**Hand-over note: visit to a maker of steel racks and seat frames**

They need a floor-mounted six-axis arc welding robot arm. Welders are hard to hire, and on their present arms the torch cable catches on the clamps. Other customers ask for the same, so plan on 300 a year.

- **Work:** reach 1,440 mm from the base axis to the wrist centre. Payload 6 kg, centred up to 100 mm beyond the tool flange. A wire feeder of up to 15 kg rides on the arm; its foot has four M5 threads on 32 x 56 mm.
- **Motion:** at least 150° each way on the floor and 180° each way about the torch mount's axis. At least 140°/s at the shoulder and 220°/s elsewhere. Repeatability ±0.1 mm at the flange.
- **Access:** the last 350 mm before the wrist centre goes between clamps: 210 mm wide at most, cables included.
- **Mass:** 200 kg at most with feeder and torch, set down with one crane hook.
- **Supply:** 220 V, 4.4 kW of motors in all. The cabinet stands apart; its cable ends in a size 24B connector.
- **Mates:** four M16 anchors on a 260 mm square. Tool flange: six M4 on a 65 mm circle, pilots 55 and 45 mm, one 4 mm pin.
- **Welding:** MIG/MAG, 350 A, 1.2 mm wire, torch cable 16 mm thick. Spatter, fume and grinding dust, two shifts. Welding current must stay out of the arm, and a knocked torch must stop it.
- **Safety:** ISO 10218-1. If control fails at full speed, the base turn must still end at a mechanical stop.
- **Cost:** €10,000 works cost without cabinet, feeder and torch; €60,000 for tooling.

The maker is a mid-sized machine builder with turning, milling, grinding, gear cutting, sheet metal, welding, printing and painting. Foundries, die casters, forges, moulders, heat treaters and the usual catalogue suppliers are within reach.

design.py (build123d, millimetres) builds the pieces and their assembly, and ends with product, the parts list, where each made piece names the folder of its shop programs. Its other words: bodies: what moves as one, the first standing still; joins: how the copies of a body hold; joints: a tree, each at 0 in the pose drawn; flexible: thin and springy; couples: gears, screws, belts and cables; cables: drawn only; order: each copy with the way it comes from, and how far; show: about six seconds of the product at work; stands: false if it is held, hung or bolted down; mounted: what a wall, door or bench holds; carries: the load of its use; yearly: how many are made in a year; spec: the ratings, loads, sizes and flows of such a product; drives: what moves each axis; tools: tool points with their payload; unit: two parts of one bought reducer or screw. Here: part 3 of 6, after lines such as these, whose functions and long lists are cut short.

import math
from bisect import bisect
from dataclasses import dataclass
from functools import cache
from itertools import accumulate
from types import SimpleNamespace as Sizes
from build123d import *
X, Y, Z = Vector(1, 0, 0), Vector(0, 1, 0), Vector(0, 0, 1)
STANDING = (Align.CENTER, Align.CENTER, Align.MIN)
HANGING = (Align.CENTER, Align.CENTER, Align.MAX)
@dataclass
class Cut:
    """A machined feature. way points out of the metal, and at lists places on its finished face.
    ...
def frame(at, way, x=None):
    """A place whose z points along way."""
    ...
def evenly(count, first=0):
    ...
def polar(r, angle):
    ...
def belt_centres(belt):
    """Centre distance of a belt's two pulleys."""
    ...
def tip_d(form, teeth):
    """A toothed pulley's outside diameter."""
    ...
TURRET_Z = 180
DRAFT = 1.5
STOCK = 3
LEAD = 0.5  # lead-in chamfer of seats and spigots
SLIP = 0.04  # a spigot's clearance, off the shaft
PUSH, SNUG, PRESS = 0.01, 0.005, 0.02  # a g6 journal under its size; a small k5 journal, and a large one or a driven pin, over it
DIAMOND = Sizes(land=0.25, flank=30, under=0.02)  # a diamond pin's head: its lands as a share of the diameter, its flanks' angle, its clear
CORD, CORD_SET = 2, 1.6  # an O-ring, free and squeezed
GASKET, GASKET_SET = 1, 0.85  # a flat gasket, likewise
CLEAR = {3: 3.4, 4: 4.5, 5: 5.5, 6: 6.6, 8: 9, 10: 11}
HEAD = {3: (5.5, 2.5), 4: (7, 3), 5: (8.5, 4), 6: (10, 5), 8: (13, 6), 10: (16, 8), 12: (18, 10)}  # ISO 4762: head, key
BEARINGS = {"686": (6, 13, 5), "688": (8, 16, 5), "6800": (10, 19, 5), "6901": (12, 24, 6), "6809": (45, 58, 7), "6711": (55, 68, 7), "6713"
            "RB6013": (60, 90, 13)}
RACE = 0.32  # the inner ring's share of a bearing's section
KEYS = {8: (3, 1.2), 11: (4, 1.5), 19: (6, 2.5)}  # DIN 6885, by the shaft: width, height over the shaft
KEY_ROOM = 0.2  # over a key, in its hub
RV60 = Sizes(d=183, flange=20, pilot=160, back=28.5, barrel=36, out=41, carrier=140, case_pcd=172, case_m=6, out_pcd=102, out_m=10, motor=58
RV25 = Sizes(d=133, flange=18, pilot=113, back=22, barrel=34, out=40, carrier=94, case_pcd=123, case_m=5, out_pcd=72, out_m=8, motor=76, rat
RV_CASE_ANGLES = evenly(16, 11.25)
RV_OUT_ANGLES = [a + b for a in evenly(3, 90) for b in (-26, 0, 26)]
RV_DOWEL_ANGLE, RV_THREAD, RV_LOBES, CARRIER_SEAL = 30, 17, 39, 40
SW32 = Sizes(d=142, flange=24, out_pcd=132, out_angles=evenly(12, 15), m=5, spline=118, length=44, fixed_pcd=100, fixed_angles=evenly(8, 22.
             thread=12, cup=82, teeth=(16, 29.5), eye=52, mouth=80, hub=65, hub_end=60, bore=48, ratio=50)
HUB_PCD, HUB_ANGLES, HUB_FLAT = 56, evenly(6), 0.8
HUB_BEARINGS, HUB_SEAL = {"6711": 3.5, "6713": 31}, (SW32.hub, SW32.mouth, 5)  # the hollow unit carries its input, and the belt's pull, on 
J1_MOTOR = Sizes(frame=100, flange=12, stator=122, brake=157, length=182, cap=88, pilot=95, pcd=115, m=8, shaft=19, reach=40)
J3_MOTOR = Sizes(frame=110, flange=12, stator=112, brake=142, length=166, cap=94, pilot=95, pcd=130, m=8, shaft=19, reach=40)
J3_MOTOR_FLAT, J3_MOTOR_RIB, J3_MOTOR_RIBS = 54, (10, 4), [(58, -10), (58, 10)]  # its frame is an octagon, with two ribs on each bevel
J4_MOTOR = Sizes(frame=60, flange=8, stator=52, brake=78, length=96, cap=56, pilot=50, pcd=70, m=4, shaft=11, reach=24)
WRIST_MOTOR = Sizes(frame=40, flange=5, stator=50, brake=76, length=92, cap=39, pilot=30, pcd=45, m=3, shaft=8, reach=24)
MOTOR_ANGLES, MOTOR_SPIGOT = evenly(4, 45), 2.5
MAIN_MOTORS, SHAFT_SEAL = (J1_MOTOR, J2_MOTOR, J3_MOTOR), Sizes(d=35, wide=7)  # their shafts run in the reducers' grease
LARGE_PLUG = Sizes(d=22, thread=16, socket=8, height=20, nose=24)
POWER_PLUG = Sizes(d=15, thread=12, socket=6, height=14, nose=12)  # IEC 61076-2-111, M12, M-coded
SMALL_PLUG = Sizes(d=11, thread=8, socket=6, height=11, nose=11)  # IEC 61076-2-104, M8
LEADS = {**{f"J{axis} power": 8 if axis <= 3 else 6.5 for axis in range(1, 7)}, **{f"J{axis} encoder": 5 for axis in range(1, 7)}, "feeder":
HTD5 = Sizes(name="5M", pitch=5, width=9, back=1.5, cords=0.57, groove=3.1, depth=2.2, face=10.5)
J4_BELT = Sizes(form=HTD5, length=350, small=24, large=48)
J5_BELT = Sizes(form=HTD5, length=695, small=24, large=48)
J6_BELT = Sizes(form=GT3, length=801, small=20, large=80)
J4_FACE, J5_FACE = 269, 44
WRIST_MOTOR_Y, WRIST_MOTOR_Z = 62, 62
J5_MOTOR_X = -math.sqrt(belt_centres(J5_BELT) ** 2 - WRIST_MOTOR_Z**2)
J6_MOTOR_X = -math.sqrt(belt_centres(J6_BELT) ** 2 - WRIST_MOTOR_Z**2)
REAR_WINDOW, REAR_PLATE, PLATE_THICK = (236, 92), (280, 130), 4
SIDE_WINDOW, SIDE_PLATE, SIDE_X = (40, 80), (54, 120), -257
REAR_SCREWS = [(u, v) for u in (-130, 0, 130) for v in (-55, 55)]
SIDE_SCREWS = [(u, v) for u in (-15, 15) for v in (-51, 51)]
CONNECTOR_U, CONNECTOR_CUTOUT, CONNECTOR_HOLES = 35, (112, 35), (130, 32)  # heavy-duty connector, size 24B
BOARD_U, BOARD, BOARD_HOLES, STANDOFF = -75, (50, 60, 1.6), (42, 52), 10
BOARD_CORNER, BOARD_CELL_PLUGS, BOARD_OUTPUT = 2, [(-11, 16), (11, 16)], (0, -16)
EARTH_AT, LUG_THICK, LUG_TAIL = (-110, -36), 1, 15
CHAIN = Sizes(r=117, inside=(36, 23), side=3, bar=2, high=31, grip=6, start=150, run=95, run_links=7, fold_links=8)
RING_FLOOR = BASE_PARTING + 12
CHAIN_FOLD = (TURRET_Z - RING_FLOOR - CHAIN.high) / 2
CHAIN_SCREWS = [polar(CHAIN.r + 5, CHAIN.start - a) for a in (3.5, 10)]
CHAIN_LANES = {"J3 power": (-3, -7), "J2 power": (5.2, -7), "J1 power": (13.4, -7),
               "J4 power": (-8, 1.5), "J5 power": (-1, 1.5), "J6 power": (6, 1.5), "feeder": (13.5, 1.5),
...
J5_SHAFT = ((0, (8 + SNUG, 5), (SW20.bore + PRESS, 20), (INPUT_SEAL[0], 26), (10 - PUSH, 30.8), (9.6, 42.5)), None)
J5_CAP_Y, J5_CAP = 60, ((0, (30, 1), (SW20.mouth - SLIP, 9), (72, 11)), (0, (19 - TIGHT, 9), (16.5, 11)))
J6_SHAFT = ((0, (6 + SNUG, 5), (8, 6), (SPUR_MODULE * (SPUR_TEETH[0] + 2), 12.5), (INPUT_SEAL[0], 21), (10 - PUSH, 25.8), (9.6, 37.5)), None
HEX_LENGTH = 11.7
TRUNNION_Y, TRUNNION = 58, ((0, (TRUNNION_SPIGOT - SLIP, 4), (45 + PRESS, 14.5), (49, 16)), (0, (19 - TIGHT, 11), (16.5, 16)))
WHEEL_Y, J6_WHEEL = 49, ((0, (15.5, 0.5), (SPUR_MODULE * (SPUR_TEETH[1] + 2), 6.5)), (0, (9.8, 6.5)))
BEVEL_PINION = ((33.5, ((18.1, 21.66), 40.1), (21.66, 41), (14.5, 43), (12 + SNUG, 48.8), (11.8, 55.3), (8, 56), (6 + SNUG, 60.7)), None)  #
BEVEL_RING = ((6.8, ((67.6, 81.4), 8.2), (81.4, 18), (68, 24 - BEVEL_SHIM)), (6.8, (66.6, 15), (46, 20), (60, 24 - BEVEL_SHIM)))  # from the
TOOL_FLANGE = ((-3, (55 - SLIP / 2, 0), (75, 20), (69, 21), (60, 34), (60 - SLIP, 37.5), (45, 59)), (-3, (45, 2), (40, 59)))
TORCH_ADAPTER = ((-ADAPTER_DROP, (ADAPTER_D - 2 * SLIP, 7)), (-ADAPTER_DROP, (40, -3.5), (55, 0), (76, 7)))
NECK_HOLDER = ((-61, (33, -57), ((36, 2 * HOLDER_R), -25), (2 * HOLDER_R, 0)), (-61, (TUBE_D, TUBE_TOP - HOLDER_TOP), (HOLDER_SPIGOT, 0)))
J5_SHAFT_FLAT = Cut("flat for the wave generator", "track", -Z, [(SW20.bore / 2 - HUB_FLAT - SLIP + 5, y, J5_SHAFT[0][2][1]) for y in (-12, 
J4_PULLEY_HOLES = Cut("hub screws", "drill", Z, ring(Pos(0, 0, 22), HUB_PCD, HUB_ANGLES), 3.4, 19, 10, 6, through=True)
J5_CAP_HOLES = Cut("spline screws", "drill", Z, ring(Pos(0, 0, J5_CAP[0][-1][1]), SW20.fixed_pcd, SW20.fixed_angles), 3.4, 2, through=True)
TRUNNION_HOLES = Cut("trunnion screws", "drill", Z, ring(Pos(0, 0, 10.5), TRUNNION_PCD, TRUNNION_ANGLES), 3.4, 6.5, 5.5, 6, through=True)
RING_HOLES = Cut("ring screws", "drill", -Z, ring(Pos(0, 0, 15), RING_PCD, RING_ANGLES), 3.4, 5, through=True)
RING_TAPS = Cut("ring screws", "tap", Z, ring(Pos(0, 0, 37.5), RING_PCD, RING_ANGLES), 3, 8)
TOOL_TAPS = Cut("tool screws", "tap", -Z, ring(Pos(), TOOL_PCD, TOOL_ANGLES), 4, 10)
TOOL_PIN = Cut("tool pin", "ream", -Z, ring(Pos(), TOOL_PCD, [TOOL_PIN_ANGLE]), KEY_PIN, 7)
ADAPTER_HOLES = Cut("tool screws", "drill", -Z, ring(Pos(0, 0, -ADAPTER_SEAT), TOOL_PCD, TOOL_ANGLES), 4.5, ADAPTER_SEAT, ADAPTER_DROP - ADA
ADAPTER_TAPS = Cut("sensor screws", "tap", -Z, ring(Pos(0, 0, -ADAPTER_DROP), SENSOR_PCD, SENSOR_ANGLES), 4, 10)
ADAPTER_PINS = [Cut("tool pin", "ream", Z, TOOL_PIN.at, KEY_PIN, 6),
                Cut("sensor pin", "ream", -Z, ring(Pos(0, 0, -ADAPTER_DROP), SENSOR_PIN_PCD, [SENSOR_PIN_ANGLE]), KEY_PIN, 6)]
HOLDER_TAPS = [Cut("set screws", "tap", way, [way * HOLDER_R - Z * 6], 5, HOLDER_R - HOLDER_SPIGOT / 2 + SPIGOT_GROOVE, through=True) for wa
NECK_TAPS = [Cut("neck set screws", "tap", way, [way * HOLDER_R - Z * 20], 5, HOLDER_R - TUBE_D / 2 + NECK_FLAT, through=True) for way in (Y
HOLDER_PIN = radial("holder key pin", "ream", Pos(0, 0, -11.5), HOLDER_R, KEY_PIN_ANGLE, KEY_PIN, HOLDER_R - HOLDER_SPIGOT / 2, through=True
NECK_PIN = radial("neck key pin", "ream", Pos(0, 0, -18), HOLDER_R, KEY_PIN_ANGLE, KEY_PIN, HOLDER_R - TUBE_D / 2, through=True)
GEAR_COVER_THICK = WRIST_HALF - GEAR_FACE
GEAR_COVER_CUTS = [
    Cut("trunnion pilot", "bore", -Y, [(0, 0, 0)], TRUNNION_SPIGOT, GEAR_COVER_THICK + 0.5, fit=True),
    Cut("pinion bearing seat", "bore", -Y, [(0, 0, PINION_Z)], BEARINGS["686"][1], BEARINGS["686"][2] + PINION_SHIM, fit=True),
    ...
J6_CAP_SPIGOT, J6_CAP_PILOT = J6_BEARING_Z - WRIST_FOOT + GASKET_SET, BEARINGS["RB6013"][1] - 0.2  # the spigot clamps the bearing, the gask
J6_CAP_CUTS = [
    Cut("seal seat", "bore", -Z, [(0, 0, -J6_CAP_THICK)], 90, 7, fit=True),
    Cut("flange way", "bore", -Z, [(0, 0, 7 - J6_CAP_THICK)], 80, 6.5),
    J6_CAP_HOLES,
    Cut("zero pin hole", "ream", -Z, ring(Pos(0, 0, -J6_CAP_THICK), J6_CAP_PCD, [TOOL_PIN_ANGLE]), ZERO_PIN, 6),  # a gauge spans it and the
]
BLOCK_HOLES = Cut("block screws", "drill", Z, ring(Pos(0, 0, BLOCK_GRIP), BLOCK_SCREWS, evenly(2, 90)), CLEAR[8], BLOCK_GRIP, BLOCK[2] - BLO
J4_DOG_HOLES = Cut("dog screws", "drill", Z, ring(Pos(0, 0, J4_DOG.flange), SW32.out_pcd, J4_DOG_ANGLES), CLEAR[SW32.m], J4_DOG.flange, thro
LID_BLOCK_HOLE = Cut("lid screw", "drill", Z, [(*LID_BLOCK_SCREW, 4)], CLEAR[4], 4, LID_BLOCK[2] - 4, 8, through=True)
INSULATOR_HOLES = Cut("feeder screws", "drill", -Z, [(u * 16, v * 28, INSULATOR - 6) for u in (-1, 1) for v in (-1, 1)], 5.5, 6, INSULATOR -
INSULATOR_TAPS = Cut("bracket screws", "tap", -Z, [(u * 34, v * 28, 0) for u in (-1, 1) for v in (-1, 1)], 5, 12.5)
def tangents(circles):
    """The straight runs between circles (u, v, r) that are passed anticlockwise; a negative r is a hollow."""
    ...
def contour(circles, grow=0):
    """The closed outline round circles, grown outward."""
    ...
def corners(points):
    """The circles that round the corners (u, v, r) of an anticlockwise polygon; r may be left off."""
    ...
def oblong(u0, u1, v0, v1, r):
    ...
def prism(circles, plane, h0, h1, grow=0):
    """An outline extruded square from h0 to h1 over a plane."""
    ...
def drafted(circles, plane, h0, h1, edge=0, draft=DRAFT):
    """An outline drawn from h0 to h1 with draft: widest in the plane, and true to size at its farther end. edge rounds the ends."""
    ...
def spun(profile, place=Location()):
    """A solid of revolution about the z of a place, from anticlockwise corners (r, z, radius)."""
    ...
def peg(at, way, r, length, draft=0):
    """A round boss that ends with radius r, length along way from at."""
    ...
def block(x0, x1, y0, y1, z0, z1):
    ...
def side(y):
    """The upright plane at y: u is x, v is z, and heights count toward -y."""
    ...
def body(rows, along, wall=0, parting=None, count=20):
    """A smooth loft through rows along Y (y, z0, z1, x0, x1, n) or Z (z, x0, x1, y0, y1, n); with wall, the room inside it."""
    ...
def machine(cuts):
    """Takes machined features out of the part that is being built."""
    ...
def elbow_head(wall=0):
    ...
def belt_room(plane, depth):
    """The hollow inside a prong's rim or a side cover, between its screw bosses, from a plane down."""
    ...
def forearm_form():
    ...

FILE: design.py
@cache
def forearm_cores():
    wall = ROOT_X + ROOT_WALL
    with BuildPart() as room:
        add(drafted(corners(FORK_GAP), Plane.XZ, -FORK_HALF, FORK_HALF, 6))
        add(peg((0, -FORK_HALF - 1, 0), Y, 38, 4.5, 15), mode=Mode.SUBTRACT)
        add(spun([(0, ROOT_X - 42), (22, ROOT_X - 40), (22, wall), (ROOT_BORE, wall, 8), (ROOT_BORE + 6, -270), (0, -270)], frame((0, 0, 0), X, Z))
            & block(-500, 0, -80, 80, -80, 26))
        add(prism(corners(MOTOR_ROOM), Plane.XZ, -MOTOR_ROOM_HALF, MOTOR_ROOM_HALF))
        add([peg(FLOOR_GROMMET.position, -Z, PLUG_HOLE / 2 + 5, 10), peg(FLOOR_GROMMET.position, Z, PLUG_HOLE / 2, FLOOR_WEB + 1)])
        for x in (J5_MOTOR_X, J6_MOTOR_X):
            wide, high = MOTOR_WINDOW
            add(drafted(oblong(x - wide / 2, x + wide / 2, WRIST_MOTOR_Z - high / 2, WRIST_MOTOR_Z + high / 2, 4), Plane.XZ, -80, 80))
    return [room.part]


def make_forearm():
    with BuildPart() as forearm:
        add(forearm_form())
        add(forearm_cores(), mode=Mode.SUBTRACT)
        machine(FOREARM_CUTS)
    return forearm.part


def side_cover_form(s):
    """The cover on the side s (-1 or 1) of the forearm; its seat is y = 0."""
    with BuildPart() as form:
        add(drafted(FOREARM_SIDE, side(s * COVER_PARTING), *sorted((s * (COVER_PARTING + 2), s * (COVER_PARTING - COVER_HEIGHT)))))
        fillet(form.faces().sort_by(Axis((0, 0, 0), Y * s))[-1].edges(), COVER_WALL - 0.4)
        add(belt_room(side(-2 * s), -s * (COVER_HEIGHT + 2 - COVER_WALL)), mode=Mode.SUBTRACT)
    return form.part


def side_cover_cuts(s):
    return [Cut("seat", "flat", Y * -s, [(-395, 0, -75), (75, 0, 120)], 63, above=STOCK),
            Cut("pulley relief", "face", Y * -s, [(0, s * (COVER_HEIGHT - COVER_WALL + 0.5), 0)], 85, above=2),
            Cut("screw holes", "drill", Y * s, [(x, s * 4, z) for x, z in SIDE_SCREW_PLACES], 4.5, 4, 5, 8, through=True)]


def make_side_cover(s):
    with BuildPart() as cover:
        add(side_cover_form(s))
        machine(side_cover_cuts(s))
    return cover.part


def make_j5_belt_cover():
    return make_side_cover(-1)


def make_j6_belt_cover():
    return make_side_cover(1)


@cache
def wrist_housing_form():
    with BuildPart() as cheeks:
        add([spun([*WRIST_CHEEK, (DISC_EDGE, face + 2), (0, face + 6)], frame((0, 0, 0), way, -Z)) for way, face in ((-Y, WRIST_HALF), (Y, GEAR_FACE - 0.2))])
        add(spun([(0, -60), (WRIST_R - 2, -60), (WRIST_R - 2, 6, 30), (30, 40), (0, 44)], Rot(0, 0, 90)))
        add(drafted(oblong(-WRIST_GAP, WRIST_GAP, -50, 80, 8), Plane.YZ.offset(-80), 0, 80), mode=Mode.SUBTRACT)
        add(drafted(oblong(-WRIST_GAP, WRIST_GAP, -50, 80, 8), Plane.YZ.offset(80), -80, 0), mode=Mode.SUBTRACT)
    with BuildPart() as gear_case:
        add(prism(GEAR_COVER, Plane.XZ, -70, -30, -0.3))
        add(drafted(oblong(38, GEAR_FACE + 2, -100, 0, 2), Plane.YZ, -60, 60), mode=Mode.INTERSECT)
    with BuildPart() as ears:
        add(prism(WRIST_EARS, Plane.XY, -100, -50))
        add(drafted(oblong(-80, 80, WRIST_FOOT - 2, EAR_TOP, 2), Plane.YZ, -70, 70), mode=Mode.INTERSECT)
    with BuildPart() as form:
        add(spun(WRIST_DRUM, Rot(0, 0, 90)))
        add([cheeks.part, gear_case.part, ears.part])
        add(drafted(oblong(-20, 24, -78, -51, 4), Plane.YZ, 0, WRIST_R + 1, 1.5))
        add(peg(Vector(J5_ZERO_PIN) - X * 18, X, 5, 18, 5))
        add(peg((0, WRIST_GAP + 2, -3), X, 6, 47, DRAFT))  # rib inside the far cheek
    return form.part


def wrist_housing_cores():
    return [spun(WRIST_ROOM), spun([(0, J5_FACE + STOCK), (42, J5_FACE + STOCK, 3), (42, 95), (0, 99)], frame((0, 0, 0), -Y, Z))]


def make_wrist_housing():
    with BuildPart() as housing:
        add(wrist_housing_form())
        add(wrist_housing_cores(), mode=Mode.SUBTRACT)
        machine(WRIST_CUTS)
    return housing.part


def spout(wall=0):
    """The cover's spout, from its slanted mouth on; with wall, the room behind its web."""
    mouth = Plane(SPOUT_AT)
    rows = [(s, u0 + wall, u1 - wall, y0 + wall, y1, n) for s, u0, u1, y0, y1, n in SPOUT_SHELL]
    shell = frame(mouth.origin - Y * mouth.origin.Y, mouth.x_dir.cross(Y), mouth.x_dir) * body(rows, Z, parting=SEAM_Y + 4, count=12)
    return shell.split(mouth.offset(SPOUT_RECESS + SPOUT_WEB if wall else 0)).split(side(SEAM_Y - wall if wall else SEAM_Y + 3))


@cache
def elbow_cover_form():
    with BuildPart() as form:
        add([elbow_head(), spout()])
        split(bisect_by=side(SEAM_Y + 2), keep=Keep.TOP)
    return form.part


@cache
def elbow_cover_cores():
    with BuildPart() as room:
        add([elbow_head(COVER_WALL), spout(COVER_WALL + 0.5)])
        split(bisect_by=side(SEAM_Y + 2), keep=Keep.TOP)
        add([peg(Vector(p) + Y * 3, -Y, COVER_BOSS, 53) for p in COVER_TAPS.at], mode=Mode.SUBTRACT)
        add(drafted(oblong(48, 210, 125, 278, 30), side(SEAM_Y + 2), -20, 0, draft=5))
    return [room.part]


def make_elbow_cover():
    with BuildPart() as cover:
        add(elbow_cover_form())
        add(elbow_cover_cores(), mode=Mode.SUBTRACT)
        machine(ELBOW_COVER_CUTS)
    return cover.part


@cache
def conduit_guide_form():
    wide, thick = GUIDE_TAB
    with BuildPart() as form:
        add(body(GUIDE, Y, count=10))
        add(drafted([(0, s * GUIDE_SCREWS / 2, wide / 2) for s in (-1, 1)], side(1 - thick), -1 - thick, 1))
    return form.part


def conduit_guide_core():
    return body(GUIDE_TUNNEL, Z, count=9)


def make_conduit_guide():
    with BuildPart() as guide:
        add(conduit_guide_form())
        add(conduit_guide_core(), mode=Mode.SUBTRACT)
        machine(GUIDE_CUTS)
    return guide.part


# ================================================================ Turned pieces
def stepped(steps, inside=False):
    """The line (r, z) of a stepped shaft or bore, with a lead-in on each edge that stands out."""
    z, line = steps[0], []
    for d, end in steps[1:]:
        first, last = d if isinstance(d, tuple) else (d, d)
        line += [(first / 2, z), (last / 2, end)]
        z = end
    line = list(dict.fromkeys(line))
    far, way, broken = 1000 * inside, -1 if inside else 1, []
    for a, b, c in zip([(far, line[0][1]), *line], line, [*line[1:], (far, z)]):
        (across, along) = (a, c) if a[1] == b[1] else (c, a)
        step = way * (b[0] - across[0])
        if across[1] == b[1] and along[0] == b[0] and step >= 0.9 and abs(along[1] - b[1]) >= 2:
            lead = LEAD if step >= 2 else 0.3
            broken += [(b[0] - way * lead, b[1]), (b[0], b[1] + math.copysign(lead, along[1] - b[1]))][::1 if across is a else -1]
        else:
            broken.append(b)
    return broken


def lines(shape):
    """The outside and the bore of a turned piece."""
    outer, bore = shape
    if bore and bore[-1][1] < outer[-1][1]:
        return stepped(outer), [*stepped(bore, True)[:-2], (bore[-1][0] / 2, bore[-1][1]), (0, bore[-1][1]), (0, outer[-1][1])]
    return stepped(outer), stepped(bore, True) if bore else [(0, outer[0]), (0, outer[-1][1])]


def turned(shape, cuts=()):
    outer, bore = lines(shape)
    with BuildPart() as piece:
        with BuildSketch(Plane.XZ):
            Polygon(*outer, *reversed(bore), align=None)
        revolve(axis=Axis.Z)
        if cuts:
            machine(cuts)
    return piece.part


def hexagon(flats, z0, z1):
    return prism([(*polar(flats / math.sqrt(3), a), 0) for a in evenly(6, 30)], Plane.XY, z0, z1)


def hexagon_waste(flats, z0, z1):
    return peg((0, 0, z0), Z, flats, z1 - z0) - hexagon(flats, z0, z1)


def grooves(form, teeth, z0, z1):
    """The round-bottomed grooves of a toothed pulley."""
    r = tip_d(form, teeth) / 2 - form.depth + form.groove / 2
    return [prism([(*polar(r, a), form.groove / 2), (*polar(r + 3, a), form.groove / 2)], Plane.XY, z0, z1) for a in evenly(teeth)]


def keyway(bore):
    """A hub's keyway: its width, and how far it reaches from the axis."""
    wide, high = KEYS[bore]
    return wide, bore / 2 + high + KEY_ROOM

def motor_pulley_sizes(belt, bore):
    hub, tip, top = bore + 12, tip_d(belt.form, belt.small), PULLEY_HUB + PULLEY_FLANGE + belt.form.face
    shape = ((0, (hub, PULLEY_HUB), (round(tip) + 5, PULLEY_HUB + PULLEY_FLANGE), (tip, top)), (0, (bore, top)))
    return shape, Cut("set screw", "tap", X, [(hub / 2, 0, PULLEY_HUB / 2)], 3, (hub - bore) / 2, through=True)


def make_motor_pulley(belt, bore):  # a key drives it, and a set screw on the key holds it
    (shape, set_screw), (wide, reach) = motor_pulley_sizes(belt, bore), keyway(bore)
    top = shape[0][-1][1]
    with BuildPart() as pulley:
        add(turned(shape, [set_screw]))
        add(grooves(belt.form, belt.small, PULLEY_HUB + PULLEY_FLANGE, top + 1), mode=Mode.SUBTRACT)
        add(block(0, reach, -wide / 2, wide / 2, 0, top), mode=Mode.SUBTRACT)
    return pulley.part


def make_j4_motor_pulley():
    return make_motor_pulley(J4_BELT, J4_MOTOR.shaft)


def make_j5_motor_pulley():
    return make_motor_pulley(J5_BELT, WRIST_MOTOR.shaft)


def make_j6_motor_pulley():
    return make_motor_pulley(J6_BELT, WRIST_MOTOR.shaft)


def make_j4_hollow_pulley():
    with BuildPart() as pulley:
        add(turned(J4_PULLEY, [J4_PULLEY_HOLES]))
        add(grooves(HTD5, J4_BELT.large, J4_PULLEY[0][2][1], 40), mode=Mode.SUBTRACT)
    return pulley.part


def make_input_pulley(shape, belt):
    with BuildPart() as pulley:
        add(turned(shape))
        add(grooves(belt.form, belt.large, 0, shape[0][2][1]), mode=Mode.SUBTRACT)
        add(hexagon(HEX, -1, 13), mode=Mode.SUBTRACT)
    return pulley.part


def make_wrist_pulley():
    return make_input_pulley(WRIST_PULLEY, J5_BELT)


def make_j6_wrist_pulley():
    return make_input_pulley(J6_PULLEY, J6_BELT)


def make_shoulder_cap():
    return turned(SHOULDER_CAP)


def make_j4_sleeve():
    return turned(J4_SLEEVE)


def make_j5_bearing_cap():
    return turned(J5_CAP, [J5_CAP_HOLES])


def make_trunnion():
    return turned(TRUNNION, [TRUNNION_HOLES])


def make_tool_flange():
    return turned(TOOL_FLANGE, [TOOL_TAPS, TOOL_PIN, RING_TAPS])


def make_torch_adapter():
    return turned(TORCH_ADAPTER, [ADAPTER_HOLES, ADAPTER_TAPS, *ADAPTER_PINS])


def make_neck_holder():
    return turned(NECK_HOLDER, [*HOLDER_TAPS, *NECK_TAPS, HOLDER_PIN, NECK_PIN])


def end_tap(shape):
    return Cut("pulley screw", "tap", Z, [(0, 0, shape[0][-1][1])], 4, 10)


def make_j5_input_shaft():
    end = J5_SHAFT[0][-1][1]
    with BuildPart() as shaft:
        add(turned(J5_SHAFT, [end_tap(J5_SHAFT), J5_SHAFT_FLAT]))
        add(hexagon_waste(HEX - HEX_PLAY, end - HEX_LENGTH, end), mode=Mode.SUBTRACT)
    return shaft.part


def half_gap(teeth, module, shift, backlash, r):
    """Half the angle, in radians, of the gap between two involute teeth at radius r."""
    pressure, pitch_r = math.radians(20), teeth * module / 2
    at = math.acos(min(pitch_r * math.cos(pressure) / r, 1))
    tooth = (math.pi / 2 + 2 * shift * math.tan(pressure) - backlash / module) / teeth + math.tan(pressure) - pressure - math.tan(at) + at
    return math.pi / teeth - tooth


def gap_face(flank):
    """A tooth gap from its flank (x, y), root first, and the mirror image about X."""
    left, right = [Vector(x, y) for x, y in flank], [Vector(x, -y) for x, y in flank]
    return Face(Wire([Edge.make_spline(right), Edge.make_line(right[-1], left[-1]), Edge.make_spline(left[::-1]), Edge.make_line(left[0], right[0])]))


def spur_gaps(teeth, z0, z1):
    root = SPUR_MODULE * (teeth / 2 - 1.25)
    radii = [root + SPUR_MODULE * 0.4 * k for k in range(7)]
    gap = Solid.extrude(Pos(0, 0, z0) * gap_face([polar(r, math.degrees(half_gap(teeth, SPUR_MODULE, 0, SPUR_BACKLASH, r))) for r in radii]), Z * (z1 - z0))
    return [Rot(0, 0, a) * gap for a in evenly(teeth, 180 / teeth)]


def bevel_gap(which):
    """Pitch cone angle, cone distance and flank (height over the pitch cone, half width) of the bevel pinion (0) or ring (1)."""
    teeth, shift = BEVEL_TEETH[which], BEVEL_SHIFT * (1 - 2 * which)
    cone = math.atan2(teeth, BEVEL_TEETH[1 - which])
    back, root, flank = teeth * BEVEL_MODULE / 2 / math.cos(cone), BEVEL_MODULE * (shift - BEVEL_DEDENDUM), []
    for k in range(8):
        r = back + root + k * BEVEL_MODULE * (BEVEL_ADDENDUM + BEVEL_DEDENDUM) / 6
        turn = half_gap(teeth / math.cos(cone), BEVEL_MODULE, shift, BEVEL_BACKLASH, r)
        flank.append((r * math.cos(turn) - back, r * math.sin(turn)))
    return math.degrees(cone), BEVEL_MODULE * math.hypot(*BEVEL_TEETH) / 2, flank


def bevel_gaps(which):
    cone, distance, flank = bevel_gap(which)
    ends = [Rot(0, cone, 0) * Pos(0, 0, distance * s) * gap_face([(h * s, w * s) for h, w in flank]).outer_wire() for s in (0.76, 1.04)]
    gap = Solid.make_loft(ends, ruled=True)
    return [Rot(0, 0, a) * gap for a in evenly(BEVEL_TEETH[which])]


def make_j6_input_shaft():
    end = J6_SHAFT[0][-1][1]
    with BuildPart() as shaft:
        add(turned(J6_SHAFT, [end_tap(J6_SHAFT)]))
        add(hexagon_waste(HEX - HEX_PLAY, end - HEX_LENGTH, end), mode=Mode.SUBTRACT)
        add(spur_gaps(SPUR_TEETH[0], 5, 14), mode=Mode.SUBTRACT)
    return shaft.part


def make_j6_spur_wheel():
    with BuildPart() as wheel:
        add(turned(J6_WHEEL))
        add(spur_gaps(SPUR_TEETH[1], 0, 7), mode=Mode.SUBTRACT)
        add(hexagon(WHEEL_HEX, -1, 7), mode=Mode.SUBTRACT)
    return wheel.part


def make_bevel_pinion():
    with BuildPart() as pinion:
        add(turned(BEVEL_PINION))
        add(bevel_gaps(0), mode=Mode.SUBTRACT)
        add(hexagon_waste(WHEEL_HEX + WHEEL_GRIP, BEVEL_PINION[0][4][1], 62), mode=Mode.SUBTRACT)
    return pinion.part


def make_bevel_ring():
    with BuildPart() as gear:
        add(turned(BEVEL_RING, [RING_HOLES]))
        add(bevel_gaps(1), mode=Mode.SUBTRACT)
    return gear.part


# ================================================================ Milled pieces
def make_gear_cover():
    with BuildPart() as cover:
        add(prism(GEAR_COVER, Plane.XZ, -GEAR_COVER_THICK, 0))
        machine(GEAR_COVER_CUTS)
    return cover.part


def make_j6_bearing_cap():
    with BuildPart() as cap:
        add(prism(WRIST_EARS, Plane.XY, -J6_CAP_THICK, 0))
        Cylinder(J6_CAP_PILOT / 2, J6_CAP_SPIGOT, align=STANDING)
        machine(J6_CAP_CUTS)
    return cap.part


def block_foot():
    return centred((BLOCK[0] - 2 * SLIP, BLOCK[1] - 2 * SLIP), BLOCK_CORNER)


def make_j1_stop_block():
    with BuildPart() as stop:
        add(prism(corners(BLADE_PLINTH), Plane.XY, BLOCK[2], BLOCK[2] + BLADE_ROOT - 1))
        add([peg(a, (b - a).normalized(), BLADE_ROOT, (b - a).length) for a, b in BLADE_ROOTS], mode=Mode.SUBTRACT)
        add(prism(block_foot(), Plane.XY, 0, BLOCK[2]))
        add(prism(corners(BLADE), Plane.XY, BLOCK[2], BLADE_TOP))
        machine([BLOCK_HOLES])
    return stop.part


def dog_outlines():
    """The flange and the lug of the J4 stop dog, about J4."""
    first, last = J4_DOG_ANGLES
    flange = [*((*polar(SW32.out_pcd / 2, a), J4_DOG.wide / 2) for a in (first, first + 10, last - 10, last)), (0, 0, 0.2 - (SW32.out_pcd - J4_DOG.wide) / 2)]
    return flange, centred(J4_DOG.lug, 1, polar(J4_STOP_PCD / 2, J4_STOP_ANGLE))


def make_j4_stop_dog():
    flange, lug = dog_outlines()
    with BuildPart() as dog:
        add(prism(flange, Plane.XY, 0, J4_DOG.flange))
        add(prism(lug, Plane.XY, J4_DOG.flange, J4_DOG.high))
        machine([J4_DOG_HOLES])
    return dog.part


def make_lid_corner_block():
    with BuildPart() as corner:
        with BuildSketch():
            RectangleRounded(*LID_BLOCK[:2], LID_BLOCK_CORNER)
        extrude(amount=LID_BLOCK[2])
        machine([LID_BLOCK_HOLE])
    return corner.part


def make_feeder_insulator():
    with BuildPart() as insulator:
        with BuildSketch():
            RectangleRounded(*FEEDER_FOOT, 4)
        extrude(amount=INSULATOR)
        machine([INSULATOR_HOLES, INSULATOR_TAPS])
    return insulator.part


# ================================================================ Sheet pieces
def centred(size, r, at=(0, 0)):
    return oblong(at[0] - size[0] / 2, at[0] + size[0] / 2, at[1] - size[1] / 2, at[1] + size[1] / 2, r)


def disc(d):
    return [(0, 0, d / 2)]


def grid(size, at=(0, 0)):
    return [(at[0] + u * size[0] / 2, at[1] + v * size[1] / 2) for u in (-1, 1) for v in (-1, 1)]


def slots(places, d):
    return [[(u - SLOT_TRAVEL / 2, v, d / 2), (u + SLOT_TRAVEL / 2, v, d / 2)] for u, v in places]


def blank(thick, outline, holes=(), windows=(), taps=(), reamed=()):
    """A flat piece: plain, tapped and reamed holes as (diameter, places), windows as outlines."""
    return Sizes(thick=thick, outline=outline, holes=holes, windows=windows, taps=taps, reamed=reamed)


def motor_holes(motor):
    return [polar(motor.pcd / 2, a) for a in MOTOR_ANGLES]


def seam_points(inset):
    """Points round the elbow cover's seam, inset from the outside."""
    _, z0, z1, x0, x1, n = next(row for row in ELBOW_HEAD if row[0] == SEAM_Y)
    rays = [(u, v, (abs(u) ** n + abs(v) ** n) ** (-1 / n)) for u, v in (polar(1, a) for a in evenly(32))]
    return [((x0 + x1) / 2 + ((x1 - x0) / 2 - inset) * u * s, (z0 + z1) / 2 + ((z1 - z0) / 2 - inset) * v * s) for u, v, s in rays]


def seam_window():
    """The opening inside that seam, between its screw bosses."""
    points = seam_points(ELBOW_WALL + 2)
    x, z = (sum(values) / len(points) for values in zip(*points))
    rim = [(*p, 2) for p in points if min(math.dist(p, screw) for screw in COVER_SCREWS) > COVER_BOSS + 2]
    return sorted([*rim, *((*screw, 1 - COVER_BOSS) for screw in COVER_SCREWS)], key=lambda circle: math.atan2(circle[1] - z, circle[0] - x))


CONNECTOR_SCREWS, BOARD_SCREWS = grid(CONNECTOR_HOLES, (CONNECTOR_U, 0)), grid(BOARD_HOLES, (BOARD_U, 0))
CELL_SCREWS = [(0, s * CLAMP_SCREWS / 2) for s in (-1, 1)]
CONNECTOR_PLATE = blank(PLATE_THICK, centred(REAR_PLATE, 5), [(5.5, REAR_SCREWS)], [centred(CONNECTOR_CUTOUT, 2, (CONNECTOR_U, 0))],
                        [(4, [*CONNECTOR_SCREWS, EARTH_AT])], [(4.2, BOARD_SCREWS)])
CONNECTOR_GASKET = blank(GASKET, centred(REAR_PLATE, 5), [(5.5, REAR_SCREWS)], [centred(REAR_WINDOW, 5)])
BATTERY_PANEL = blank(PLATE_THICK, centred(SIDE_PLATE, 4), [(4.5, SIDE_SCREWS)], taps=[(3, CELL_SCREWS)])
BATTERY_GASKET = blank(GASKET, centred(SIDE_PLATE, 4), [(4.5, SIDE_SCREWS)], [centred(SIDE_WINDOW, 5)])
# Under the belt's lower span the gasket's inner edge runs straight from boss to boss
GASKET_WINDOW = [*((x, z, r - GASKET_WIDTH) for x, z, r in FOREARM_SIDE[:-1]),
                 (*SIDE_SCREW_PLACES[7], -BOSS_R), *((*SIDE_SCREW_PLACES[k], -J6_RELIEF.flank) for k in (6, 5))]
COVER_GASKET = blank(GASKET, FOREARM_SIDE, [(4.5, SIDE_SCREW_PLACES)], [GASKET_WINDOW])
J6_CAP_GASKET = blank(GASKET, WRIST_EARS, [(4.5, [polar(J6_CAP_PCD / 2, a) for a in J6_CAP_ANGLES]), (J6_CAP_PILOT + 0.7, [(0, 0)])])
J1_STOP_PAD = blank(STOP_PAD[2], centred(STOP_PAD, 2))
INSULATING_DISC = blank(DISC_THICK, disc(ADAPTER_D - 0.4), [(4.5, [(p.X, p.Y) for p in ADAPTER_TAPS.at + ADAPTER_PINS[1].at]), (40, [(0, 0)])])
J2_CLAMP_RING = blank(CLAMP_THICK, disc(RV60.out_pcd + J2_CLAMP_WIDTH),
                      [(CLEAR[RV60.out_m], [polar(RV60.out_pcd / 2, a) for a in RV_OUT_ANGLES]), (RV60.out_pcd - J2_CLAMP_WIDTH, [(0, 0)])])
J3_CLAMP_HOLES = [polar(RV25.out_pcd / 2, a) for a in RV_OUT_ANGLES[:3]]
J3_CLAMP_PLATE = blank(CLAMP_THICK, [*((*p, J3_CLAMP_WIDTH / 2) for p in J3_CLAMP_HOLES), (0, 0, 0.2 - (RV25.out_pcd - J3_CLAMP_WIDTH) / 2)], [(CLEAR[RV25.out_m], J3_CLAMP_HOLES)])
TRAY_LID = blank(LID_THICK, [(LID_BACK + 4, 4 - LID_HALF, 4), (LID_FRONT - 6, 6 - LID_HALF, 6), (LID_FRONT - 4, -88, 4), (0, 0, -LID_NOTCH), (LID_FRONT - 4, 88, 4),
                             (LID_FRONT - 6, LID_HALF - 6, 6), (LID_BACK + 4, LID_HALF - 4, 4)], [(4.5, LID_SCREWS), (GROMMET_HOLE, [LID_GROMMET])])
LID_WINDOW = [(TRAY_MOUTH[0][0] + 4, 4 - TRAY_MOUTH_HALF, 4), (TRAY_MOUTH[1][0] - 4, 4 - TRAY_MOUTH_HALF, 4), (TRAY_MOUTH[1][0] - 4, -90, 4)]
LID_GASKET = blank(GASKET, TRAY_LID.outline, [(4.5, LID_SCREWS)], [[*LID_WINDOW, (0, 0, -LEDGE_R - 4), *((x, -y, r) for x, y, r in reversed(LID_WINDOW))]])
CABLE_BRACKET = blank(BRACKET_THICK, corners([(*p, 2) for p in BRACKET_SIDE]), [(5.5, [*(p[1:] for p in BRACKET_TAPS.at), BRACKET_CLIP, BRACKET_SPARE])])
REAR_COVER = blank(BACK_THICK, BACK_PAD, [(4.5, BACK_SCREWS), (WIPER_HOLE, BACK_GROMMETS[:1]), (PLUG_HOLE, BACK_GROMMETS[1:])])
REAR_GASKET = blank(GASKET, BACK_PAD, [(4.5, BACK_SCREWS)], [[(u, v, r - BACK_RIM) for u, v, r in BACK_PAD]])
ELBOW_GASKET = blank(GASKET, corners([(*p, 30) for p in seam_points(0)]), [(4.5, COVER_SCREWS)], [seam_window()])
SOCKET_PLATE = blank(SOCKET_PLATE_THICK, corners(SOCKET_PLATE_SIDE),
                     [(4.5, SOCKET_PLATE_SCREWS), *((SOCKET_PLUGS[name].barrel + 0.3, [(x, SOCKET_Z)]) for name, x in SOCKET_X.items())])
FOAM_PAD = blank(CELL_PAD[2], centred(CELL_PAD, 2))
J4_SLOTS = [[(a - SLOT_TRAVEL / 2, v, CLEAR[4] / 2), (b + J4_SLACK + 1, v, CLEAR[4] / 2)] for (a, v), (b, _) in zip(J4_PLATE_SCREWS, J4_PLATE_SCREWS[2:])]
J4_MOTOR_PLATE = blank(J4_PLATE_THICK, centred(J4_PLATE, 4), [(J4_MOTOR.pilot + 0.3, [(0, 0)])], J4_SLOTS, [(4, motor_holes(J4_MOTOR))])
WRIST_MOTOR_PLATE = blank(WRIST_PLATE_THICK, corners(WRIST_PLATE), [(WRIST_MOTOR.pilot + 0.3, [(0, 0)])], slots(WRIST_PLATE_SCREWS, 4.5), [(3, motor_holes(WRIST_MOTOR))])


def flat_piece(sheet):
    with BuildPart() as piece:
        with BuildSketch():
            add(Face(contour(sheet.outline)))
            for window in sheet.windows:
                add(Face(contour(window)), mode=Mode.SUBTRACT)
            for d, places in [*sheet.holes, *sheet.taps, *sheet.reamed]:
                with Locations(*places):
                    Circle(d / 2, mode=Mode.SUBTRACT)
        extrude(amount=sheet.thick)
    return piece.part


def make_connector_plate():
    return flat_piece(CONNECTOR_PLATE)


def make_connector_gasket():
    return flat_piece(CONNECTOR_GASKET)


def make_battery_panel():
    return flat_piece(BATTERY_PANEL)


def make_battery_gasket():
    return flat_piece(BATTERY_GASKET)


def make_tray_lid():
    return flat_piece(TRAY_LID)


def make_cable_bracket():
    return flat_piece(CABLE_BRACKET)


def make_elbow_rear_cover():
    return flat_piece(REAR_COVER)


def make_j4_motor_plate():
    return flat_piece(J4_MOTOR_PLATE)


def make_wrist_motor_plate():
    return flat_piece(WRIST_MOTOR_PLATE)


def make_battery_board():
    return flat_piece(blank(BOARD[2], centred(BOARD, BOARD_CORNER), [(3.2, grid(BOARD_HOLES))]))


def make_belt_cover_gasket():
    return flat_piece(COVER_GASKET)


def make_j6_cap_gasket():
    return flat_piece(J6_CAP_GASKET)


def make_j1_stop_pad():
    return flat_piece(J1_STOP_PAD)


def make_lid_gasket():
    return flat_piece(LID_GASKET)


def make_j2_clamp_ring():
    return flat_piece(J2_CLAMP_RING)


def make_j3_clamp_plate():
    return flat_piece(J3_CLAMP_PLATE)


def make_insulating_disc():
    return flat_piece(INSULATING_DISC)


def make_elbow_cover_gasket():
    return flat_piece(ELBOW_GASKET)


def make_rear_cover_gasket():
    return flat_piece(REAR_GASKET)


def make_socket_plate():
    return flat_piece(SOCKET_PLATE)


def make_cell_pad():
    return flat_piece(FOAM_PAD)


def make_guide_tube():
    with BuildPart() as guide:
        Cylinder(GUIDE_TUBE.d / 2, GUIDE_TUBE.length, align=STANDING)
        Hole(GUIDE_TUBE.d / 2 - GUIDE_TUBE.wall)
    return guide.part


def make_battery_clamp():
    with BuildPart() as clamp:
        with BuildSketch():
            RectangleRounded(*CLAMP, 4)
        extrude(amount=CLAMP_HEIGHT)
        with Locations((0, 0, CLAMP_HEIGHT)), GridLocations(CELL_GAP, 0, 2, 1):
            Box(*CELL_POCKET, CLAMP_HEIGHT - CLAMP_FLOOR, align=HANGING, mode=Mode.SUBTRACT)
            Box(CLAMP_NOTCH, CLAMP[1], CLAMP_HEIGHT - CLAMP_FLOOR, align=HANGING, mode=Mode.SUBTRACT)  # for the cell's lead
        with Locations(*[frame((*p, 0), -Z) for p in CELL_SCREWS]):
            CounterBoreHole(CLEAR[3] / 2, HEAD[3][0] / 2 + 0.5, CLAMP_HEIGHT - CLAMP_GRIP)
    return clamp.part


BEND_Y = DECK_NEAR + DECK_RADIUS + DECK_THICK
DECK_CORNERS = [(DECK_BACK, BEND_Y), (DECK_CHEEK[-1][0], BEND_Y), (DECK_CHEEK[-1][0], BEND_Y + 5, 2), (DECK_FRONT, BEND_Y + 5, 4),
                (DECK_FRONT, DECK_FAR, 4), (DECK_BACK, DECK_FAR, 4)]
DECK = blank(DECK_THICK, corners(DECK_CORNERS),
             [(6.6, [p[:2] for p in SEAT_TAPS.at]), (5.5, [tuple((FEEDER_AT * Pos(p)).position)[:2] for p in INSULATOR_TAPS.at])])


def make_feeder_bracket():
    outer, inner = DECK_RADIUS + DECK_THICK, DECK_RADIUS
    with BuildPart() as bracket:
        add(flat_piece(DECK))
        with BuildSketch(Plane.YZ.offset(DECK_BACK)):
            with Locations((BEND_Y, -inner)):
                Circle(outer)
                Circle(inner, mode=Mode.SUBTRACT)
                Rectangle(outer, outer, align=(Align.MAX, Align.MIN), mode=Mode.INTERSECT)
        extrude(amount=DECK_CHEEK[-1][0] - DECK_BACK)
        with BuildSketch(side(DECK_NEAR)):
            Polygon(*[(x, z - inner) for x, z in DECK_CHEEK], align=None)
            with Locations((DECK_HOLE[0], DECK_HOLE[1] - inner)):
                Circle(DECK_HOLE_D / 2, mode=Mode.SUBTRACT)
        extrude(amount=-DECK_THICK)
    return bracket.part


# ================================================================ Bought units and standard parts
def tube(bore, d, z0, z1):
    return spun([(bore / 2, z0), (d / 2, z0), (d / 2, z1), (bore / 2, z1)])


def pins(pcd, angles, d, z0, z1):
    return [peg((*polar(pcd / 2, a), z0), Z, d / 2, z1 - z0) for a in angles]


def plug_sizes(motor):
    """A motor's power plug and encoder plug; neither fits the other's socket."""
    return (LARGE_PLUG if motor.frame > 60 else POWER_PLUG, SMALL_PLUG)


def sockets(motor):
    """The mouths of a motor's power socket and encoder socket."""
    high = plug_sizes(motor)[0].socket
    if motor is WRIST_MOTOR:
        return [frame((0, v, motor.length + high), Z) for v in (9, -8)]
    return [frame((motor.frame / 2 + high, 0, motor.stator - 16), X), frame((motor.cap / 2 + high, 0, (motor.brake + motor.length) / 2), X)]


def add_socket(plug, mouth):
    add(mouth * tube(0, plug.d - 1, -plug.socket - 2, 0))
    add(mouth * tube(0, plug.thread, -plug.socket, 0), mode=Mode.SUBTRACT)


def motor_barrel(motor, z0, z1):
    """A length of the square frame, with the grooves or bevels along which the flange screws are reached."""
    half, groove = motor.frame / 2, motor.pcd / math.sqrt(8) - HEAD[motor.m][0] * 0.68
    quarter = [(half, -groove, 1), (half, groove, 1), (groove, groove, HEAD[motor.m][0] / 2)]
    if motor is J3_MOTOR:
        quarter = [(half, -J3_MOTOR_FLAT / 2, 2), (half, J3_MOTOR_FLAT / 2, 2)]
    return prism(corners([(*tuple(Vector(u, v).rotate(Axis.Z, a))[:2], r) for a in evenly(4) for u, v, r in quarter]), Plane.XY, z0, z1)


def make_motor_stator(motor):
    with BuildPart() as stator:
        with BuildSketch():
            RectangleRounded(motor.frame, motor.frame, motor.frame / 9)
        extrude(amount=motor.flange)
        add(motor_barrel(motor, motor.flange, motor.stator))
        if motor is J3_MOTOR:
            add([Rot(0, 0, a) * prism(centred(J3_MOTOR_RIB, 1, at), Plane.XY, motor.flange, motor.stator) for a in MOTOR_ANGLES for at in J3_MOTOR_RIBS])
        Cylinder((motor.pilot - SLIP) / 2, MOTOR_SPIGOT, align=HANGING)
        add([tube(0, motor.shaft + 0.06, -MOTOR_SPIGOT, motor.stator), tube(0, motor.frame / 2 + 1, motor.flange + 4, motor.stator - 8)], mode=Mode.SUBTRACT)
        add(pins(motor.pcd, MOTOR_ANGLES, CLEAR[motor.m], 0, motor.flange), mode=Mode.SUBTRACT)
        if motor in MAIN_MOTORS:
            add(tube(0, SHAFT_SEAL.d, -MOTOR_SPIGOT, SHAFT_SEAL.wide - MOTOR_SPIGOT), mode=Mode.SUBTRACT)
        if motor is not WRIST_MOTOR:
            add_socket(plug_sizes(motor)[0], sockets(motor)[0])
    return stator.part


def make_motor_rotor(motor):
    wide, high = KEYS[motor.shaft]
    with BuildPart() as rotor:
        add(tube(0, motor.shaft - SLIP / 2, -motor.reach, motor.brake + 8))
        add(tube(0, motor.frame / 2, motor.flange + 4.2, motor.stator - 8.2))  # magnets
        add(tube(0, motor.frame * 0.55, motor.stator + 3, motor.stator + 6))  # brake disc
        add(tube(0, motor.cap / 2, motor.brake + 7, motor.brake + 8))  # code disc
        add(block(0, motor.shaft / 2 + high, -wide / 2, wide / 2, 3 - motor.reach, -5))  # key
        if motor.shaft > 12:
            add(tube(0, 6, -motor.reach, 16 - motor.reach), mode=Mode.SUBTRACT)
    return rotor.part

def make_motor_brake(motor):
    with BuildPart() as brake:
        add(motor_barrel(motor, motor.stator, motor.brake))
        add([tube(0, motor.shaft + 2, motor.stator, motor.brake), tube(0, motor.frame * 0.55 + 2, motor.stator + 2.8, motor.stator + 6.2)], mode=Mode.SUBTRACT)
    return brake.part


def make_motor_encoder(motor):
    with BuildPart() as encoder:
        add(spun([(0, motor.brake), (motor.cap / 2, motor.brake), (motor.cap / 2, motor.length, motor.cap / 16), (0, motor.length)]) & motor_barrel(motor, 0, motor.length + 1))
        add(tube(0, motor.cap * 0.7, motor.brake, motor.length - 4), mode=Mode.SUBTRACT)
        for plug, mouth in list(zip(plug_sizes(motor), sockets(motor)))[motor is not WRIST_MOTOR:]:
            add_socket(plug, mouth)
    return encoder.part


def make_plug(size):
    """A keyed, screw-locked plug; the lead of an angle plug leaves along x."""
    with BuildPart() as plug:
        add(spun([(0, 1 - size.socket), (size.thread / 2, 1 - size.socket), (size.thread / 2, 0), (size.d / 2, 0), (size.d / 2, size.height, 2), (0, size.height)]))
        if size.nose:
            add(peg((0, 0, size.height / 2), X, size.height * 0.35, size.nose))
        else:
            add(tube(0, size.entry, size.height - size.entry_depth, size.height), mode=Mode.SUBTRACT)
    return plug.part


def rv_layers(rv):
    """Where a cycloidal reducer's two main bearings and its two discs lie along z."""
    return Sizes(bearings=(7 - rv.barrel, rv.back - 12), discs=(18 - rv.barrel, (rv.back - rv.barrel + 6) / 2), thick=(rv.back + rv.barrel - 32) / 2, race=rv.pilot - 8)


def make_rv_case(rv):
    layers = rv_layers(rv)
    with BuildPart() as case:
        add(turned(((-rv.barrel, (rv.pilot - SLIP, -rv.flange), (rv.d, 0), (rv.pilot - SLIP, rv.back)), (-rv.barrel, (layers.race, rv.back)))))
        add(tube(rv.carrier + 3, layers.race, layers.bearings[0] + 10, layers.bearings[1]))  # needle ring
        add(tube(rv.pilot - 2 * CORD_SET, rv.pilot, 8, 10.7), mode=Mode.SUBTRACT)  # O-ring groove
        add(pins(rv.case_pcd, RV_CASE_ANGLES, CLEAR[rv.case_m], -rv.flange, 0), mode=Mode.SUBTRACT)
    return case.part


def make_rv_carrier(rv):
    layers, journal = rv_layers(rv), rv.carrier - 10
    with BuildPart() as carrier:
        add(turned(((-rv.out, (rv.carrier - SLIP, layers.bearings[0]), (journal, layers.discs[0])), (-rv.out, (24, layers.discs[0])))))
        add(tube(40, journal, layers.discs[1] + layers.thick, rv.back - 1))
        add(pins(journal - 24, evenly(3, 90), 20, layers.discs[0], layers.bearings[1]))  # posts
        add(pins(journal - 28, evenly(3, 30), 14, layers.discs[0], layers.bearings[1]))  # cranks
        add(pins(rv.out_pcd, RV_OUT_ANGLES, rv.out_m, -rv.out, RV_THREAD - rv.out), mode=Mode.SUBTRACT)
        add(pins(rv.out_pcd, [RV_DOWEL_ANGLE], 8.02, -rv.out, 11 - rv.out), mode=Mode.SUBTRACT)
    return carrier.part


def make_rv_disc(rv):
    journal = rv.carrier - 10
    with BuildPart() as wheel:
        with BuildSketch():
            with BuildLine():
                Spline(*[polar(rv.carrier / 2 + (1.2, -1.2)[k % 2], a) for k, a in enumerate(evenly(2 * RV_LOBES))], periodic=True)
            make_face()
            Circle(19, mode=Mode.SUBTRACT)
        extrude(amount=rv_layers(rv).thick)
        add([*pins(journal - 24, evenly(3, 90), 23, 0, 20), *pins(journal - 28, evenly(3, 30), 14, 0, 20)], mode=Mode.SUBTRACT)
    return wheel.part


def make_rv_bearing(rv):
    return make_ring(rv.carrier - 9.9, rv_layers(rv).race, 10)


def make_rv_input_gear(rv):
    tip, mouth = rv.motor - J1_MOTOR.reach, rv.motor - 6
    with BuildPart() as gear:
        add(turned(((2 - rv.out, (23, 14 - rv.out), (18, tip - 8), (32, mouth)), (2 - rv.out, (11, tip - 38), (6.6, tip), (J1_MOTOR.shaft, mouth)))))
        add(block(0, J1_MOTOR.shaft / 2 + 2.8, -3.01, 3.01, tip, mouth), mode=Mode.SUBTRACT)
    return gear.part


def make_circular_spline(sw):
    with BuildPart() as spline:
        add(turned(((3, (sw.spline - SLIP, sw.length)), (3, (sw.cup + 3, sw.teeth[0]), (sw.cup + 0.4, sw.teeth[1] + 1.5), (sw.mouth, sw.length)))))
        add(pins(sw.fixed_pcd, sw.fixed_angles, sw.m, sw.length - sw.thread, sw.length), mode=Mode.SUBTRACT)
    return spline.part


def make_flexspline(sw):
    with BuildPart() as flexspline:
        add(turned(((0, (sw.d - SLIP, sw.flange)), (0, (sw.eye, 2.8), (sw.spline + 0.06, sw.flange)))))  # the crossed roller bearing's outer ring
        add(tube(sw.cup - 1.6, sw.cup, 1, sw.teeth[1]))
        add(pins(sw.out_pcd, sw.out_angles, CLEAR[sw.m], 0, sw.flange), mode=Mode.SUBTRACT)
        if sw is SW32:
            _, seat, wide = BEARINGS["6711"]
            add(tube(seat, seat + 6, 1, HUB_BEARINGS["6711"] + wide))
    return flexspline.part


def make_wave_generator(sw):
    with BuildPart() as generator:
        add(tube(sw.bore, sw.hub - PUSH, 3.5, sw.hub_end))
        with BuildSketch(Plane.XY.offset(sw.teeth[0])):
            Ellipse(sw.cup / 2 - 0.85, sw.cup / 2 - 1.6)
            Circle(sw.bore / 2, mode=Mode.SUBTRACT)
        extrude(amount=sw.teeth[1] - sw.teeth[0] - 1)
        if sw is SW32:
            journal, _, wide = BEARINGS["6711"]
            add(tube(journal, sw.hub, 0, HUB_BEARINGS["6711"] + wide + 0.5), mode=Mode.SUBTRACT)
            add(pins(HUB_PCD, HUB_ANGLES, 3, sw.hub_end - 8, sw.hub_end), mode=Mode.SUBTRACT)
        else:
            add(block(sw.bore / 2 - HUB_FLAT, sw.bore / 2 + 1, -4, 4, 3.5, sw.hub_end))
    return generator.part


def make_belt(sizes):
    """A toothed belt from the large pulley at the origin to the small one along x; its teeth are drawn on the free runs."""
    form = sizes.form
    wheels = [(0, 0, tip_d(form, sizes.large) / 2), (belt_centres(sizes), 0, tip_d(form, sizes.small) / 2)]
    with BuildPart() as belt:
        with BuildSketch():
            add(Face(contour(wheels, form.back)))
            add(Face(contour(wheels, 0.02)), mode=Mode.SUBTRACT)
            with Locations(*[a + (b - a).normalized() * s for a, b in tangents(wheels) for s in range(13, int((b - a).length) - 12, form.pitch)]):
                Circle(0.45 * form.groove)
        extrude(amount=form.width)
    return belt.part


@cache
def make_ring(bore, d, wide):
    with BuildPart() as part:
        Cylinder(d / 2, wide, align=STANDING)
        Hole(bore / 2)
    return part.part


def ball_row(name, play=0):
    bore, d, wide = BEARINGS[name]
    return Solid.make_torus((bore + RACE * (d - bore)) / 2, (d - bore) / 10 + play, Plane.XY.offset(wide / 2))


@cache
def make_inner_ring(name):
    """With its row of balls, which runs in the outer ring's groove; the row is drawn as one bead"""
    bore, d, wide = BEARINGS[name]
    with BuildPart() as inner:
        add(make_ring(bore, bore + RACE * (d - bore), wide))
        add(ball_row(name))
    return inner.part


@cache
def make_outer_ring(name):
    bore, d, wide = BEARINGS[name]
    with BuildPart() as outer:
        add(make_ring(bore + RACE * (d - bore) + 0.4, d, wide))
        add(ball_row(name, SLIP), mode=Mode.SUBTRACT)
    return outer.part


@cache
def make_lip_seal(bore, d, wide):
    with BuildPart() as seal:
        add(spun([(bore / 2 + 0.6, 0), (d / 2, 0), (d / 2, wide), (d / 2 - 1.2, wide), (d / 2 - 1.2, 1.4),
                  (bore / 2 + 1.6, 1.4), (bore / 2 + 1.2, wide - 0.6), (bore / 2 - 0.15, wide - 1.2)]))
    return seal.part


def make_wave_washer(name):
    """It bears on a bearing's outer ring, and is drawn at its free height."""
    bore, d, _ = BEARINGS[name]
    low = (WAVE_ROOM - WAVE_FREE + WAVE_THICK) / 2
    with BuildPart() as washer:
        with BuildSketch(Plane.XZ):
            SlotArc(Edge.make_three_point_arc((-d / 2, low), (0, WAVE_ROOM - low), (d / 2, low)), WAVE_THICK)
        extrude(amount=d, both=True)
        add(tube((bore + d) / 2, d - 0.2, -1, 2), mode=Mode.INTERSECT)
    return washer.part


@cache
def make_o_ring(bore):
    with BuildPart() as o_ring:
        Torus((bore + CORD) / 2, CORD / 2)
    return o_ring.part


@cache
def make_screw(m, length):
    head, key = HEAD[m]
    with BuildPart() as screw:
        add(spun([(0, -length), (0.39 * m, -length), (m / 2, 0.11 * m - length), (m / 2, 0), (head / 2, 0), (head / 2, 0.9 * m), (0.45 * head, m), (0, m)]))
        add(hexagon(key, 0.45 * m, m), mode=Mode.SUBTRACT)
    return screw.part


@cache
def make_set_screw(m, length):
    with BuildPart() as screw:
        add(spun([(0, -length), (0.39 * m, -length), (m / 2, 0.11 * m - length), (m / 2, 0), (0, 0)]))
        add(hexagon(m / 2, -0.45 * m, 0), mode=Mode.SUBTRACT)
    return screw.part


@cache
def make_dowel(d, length):
    return turned(((0, (d, length)), None))


@cache
def make_diamond_pin(d, length, shank):
    """Its round shank is pressed in. Its head bears on two lands along y and gives way along x, toward the pilot or round dowel that it works with."""
    tip = d / 2 * (math.sqrt(1 - DIAMOND.land**2) + DIAMOND.land / math.tan(math.radians(DIAMOND.flank)))
    waist = tip * math.tan(math.radians(DIAMOND.flank))
    with BuildPart() as pin:
        add(turned(((0, (d + PRESS, shank), (d - DIAMOND.under, length)), None)))
        with BuildSketch(Plane.XY.offset(shank)):
            Circle(2 * d)
            Polygon((waist, 0), (0, tip), (-waist, 0), (0, -tip), mode=Mode.SUBTRACT)
        extrude(amount=length - shank, mode=Mode.SUBTRACT)
    return pin.part


def make_cell():
    return turned(((-CELL_LENGTH / 2, (CELL_D, CELL_LENGTH / 2)), None))


def make_grommet(leads, hole=GROMMET_HOLE, wall=2):
    """A slit grommet that grips each of its leads."""
    with BuildPart() as grommet:
        add(spun([(0, -2), (hole / 2 + 2, -2, 1.5), (hole / 2 + 2, wall + 2, 1.5), (0, wall + 2)]))
        add([tube(hole, hole + 10, 0, wall), *(peg((u, v, -2), Z, d / 2, wall + 4) for u, v, d in leads)], mode=Mode.SUBTRACT)
    return grommet.part


def chain_place(link):
    """The chain's section so many links from its end on the base: x points outward, y into the fold, z along it."""
    folded = min(max(link - CHAIN.run_links, 0), CHAIN.fold_links)
    along = min(link, 2 * CHAIN.run_links + CHAIN.fold_links - link, CHAIN.run_links) / CHAIN.run_links
    down, ahead = polar(CHAIN_FOLD, 180 * folded / CHAIN.fold_links)
    angle = CHAIN.start - CHAIN.run * along - math.degrees(ahead / CHAIN.r)
    return frame((*polar(CHAIN.r, angle), (RING_FLOOR + TURRET_Z) / 2 - down), Vector(*polar(down, angle - 90), ahead), polar(1, angle))


def make_chain_half(upper):
    """Half of the chain, from its end bracket to the middle of the fold. Its hinged links are drawn as one"""
    count, (wide, high) = CHAIN.run_links + CHAIN.fold_links // 2, CHAIN.inside
    places = [chain_place(2 * count - k if upper else k) for k in (*range(count), count - 0.01)]

    def strip(size, at, through):
        return Solid.make_loft([place * contour(centred(size, 0, at)) for place in through], ruled=True)

    bars = prism(centred((wide + CHAIN.side, high + 2 * CHAIN.bar), 0), Plane.XY, -5, 5) - block(-wide, wide, -high / 2, high / 2, -5, 5)
    start = -CHAIN.grip if upper else 0
    relief = prism(centred((wide + CHAIN.side, high + 2 * CHAIN.bar), 0), Plane.XY, start, start + CHAIN.grip)
    relief -= [peg((*lane, start), Z, LEADS[name] / 2, CHAIN.grip) for name, lane in CHAIN_LANES.items()]
    with BuildPart() as chain:
        add([strip((CHAIN.side, CHAIN.high), (s * (wide + CHAIN.side + 1) / 2, 0), places) for s in (-1, 1)])
        add(strip((wide + CHAIN.side, (CHAIN.high - high) / 2), (0, -(CHAIN.high + high) / 4), places[:2]))  # end bracket
        add(places[0] * relief)  # strain relief
        add([place * bar for place in places[1:] for bar in bars.solids()])
        add([peg((*p, TURRET_Z if upper else RING_FLOOR), -Z if upper else Z, 2.5, 6) for p in CHAIN_SCREWS], mode=Mode.SUBTRACT)
    return chain.part


def make_hose_fitting():
    with BuildPart() as fitting:
        add([tube(0, HOSE_TAP.d, -8, 0), hexagon(14, 0, 16)])
        add([tube(0, 5, -8, 4), tube(0, HOSE_D, 4, 16)], mode=Mode.SUBTRACT)
    return fitting.part


def make_grease_union():
    """The hose is pushed into its tail, and a taper plug shuts its head."""
    with BuildPart() as union:
        add([tube(0, UNION_TAP.d, -12, 0), hexagon(17, 0, 9)])
        Hole(HOSE_D / 2)
    return union.part


def make_earth_lug():
    with BuildPart() as lug:
        add(prism([(0, 0, 4), (LUG_TAIL - 5, 0, 2)], Plane.XY, 0, LUG_THICK))
        add(peg((LUG_TAIL - 8, 0, 2.4), X, 2.3, 8))
        Hole(4.3 / 2)
    return lug.part


def make_gland(m, length, conduit):
    """A divisible conduit fitting, which closes round a finished harness. Its thread points to -z, and its socket locks on the conduit."""
    with BuildPart() as gland:
        add([tube(0, m, -length, 0), hexagon(m + 4, 0, GLAND_HEAD), tube(conduit, conduit + 5, GLAND_HEAD, GLAND_HEAD + GLAND_SOCKET)])
        Hole(m / 2 - 3.5)
    return gland.part


def make_gland_nut():
    with BuildPart() as nut:
        add(hexagon(36, 0, 5))
        Hole(16)
    return nut.part


def make_base_connector():
    with BuildPart() as connector:
        add(prism(centred((140, 43), 4), Plane.XY, 0, 4))
        add(prism(centred((120, 43), 4), Plane.XY, 4, 29))
        add(prism(centred((112, 35), 2), Plane.XY, 14, 29), mode=Mode.SUBTRACT)
        add(prism(centred((110, 33), 2), Plane.XY, -14, 22))  # contact insert
        for s in (-1, 1):
            add([prism([(s * 40, 14, 7), (s * 50, 40, 4)], Plane.XZ, v, v + 2) for v in (-23.5, 21.5)])  # locking lever
            add(peg((s * 50, -23, 40), Y, 3, 46))
        with Locations(*grid(CONNECTOR_HOLES)):
            Hole(CLEAR[4] / 2)
    return connector.part


def make_bulkhead_socket(plug):
    """Its flange bears on the plate's back at z = 0, and its lead is moulded into its tail."""
    with BuildPart() as socket:
        add([tube(0, plug.d - 1, -SOCKET_TAIL, 0), tube(0, plug.barrel + 4, -SOCKET_FLANGE, 0), tube(0, plug.barrel, 0, SOCKET_BARREL)])
        add(tube(0, plug.thread, SOCKET_BARREL - plug.socket, SOCKET_BARREL), mode=Mode.SUBTRACT)
    return socket.part


def make_socket_nut(plug):
    with BuildPart() as nut:
        add(hexagon(plug.nut, 0, SOCKET_NUT))
        Hole(plug.barrel / 2)
    return nut.part


def make_coil_clamp():
    with BuildPart() as clamp:
        add(prism(centred(COIL_CLAMP, 2), Plane.XY, 0, COIL_CLAMP[2]))
        add([peg((u, -COIL_CLAMP[1] / 2, COIL_CLAMP_Y - COIL.clamp_r), Y, LEADS[name] / 2, COIL_CLAMP[1]) for name, u in COIL_LANES.items()], mode=Mode.SUBTRACT)
        add(pins(COIL_CLAMP_SCREWS, evenly(2), 4, 0, 8), mode=Mode.SUBTRACT)
    return clamp.part


def make_sealing_insert():
    """A slit rubber bush between the J4 sleeve and the guide tube; its flange lies on the sleeve's end at z = 0."""
    with BuildPart() as insert:
        add([tube(GUIDE_TUBE.d - INSERT_GRIP, d, *span) for d, span in ((SLEEVE_BORE + INSERT_GRIP, (-INSERT_LENGTH, 0)), (SLEEVE_D, (0, INSERT_FLANGE)))])
        add([peg((*polar(SLEEVE_LANE_R, a), INSERT_FLANGE), -Z, LEADS[name] / 2, INSERT_LENGTH + INSERT_FLANGE) for name, a in SLEEVE_LANES.items()], mode=Mode.SUBTRACT)
    return insert.part


def make_conduit_clip():
    eye = frame((-CLIP_REACH, 0, 0), CLIP_WAY, CLIP_WAY.cross(Y))
    with BuildPart() as clip:
        add(peg((0, 0, 0), -X, 6, CLIP_REACH - 8))
        add(eye * tube(0, 29, -14, 4))
        add([eye * tube(0, 22, -30, 30), peg((0, 0, 0), -X, 2.5, 13)], mode=Mode.SUBTRACT)
    return clip.part
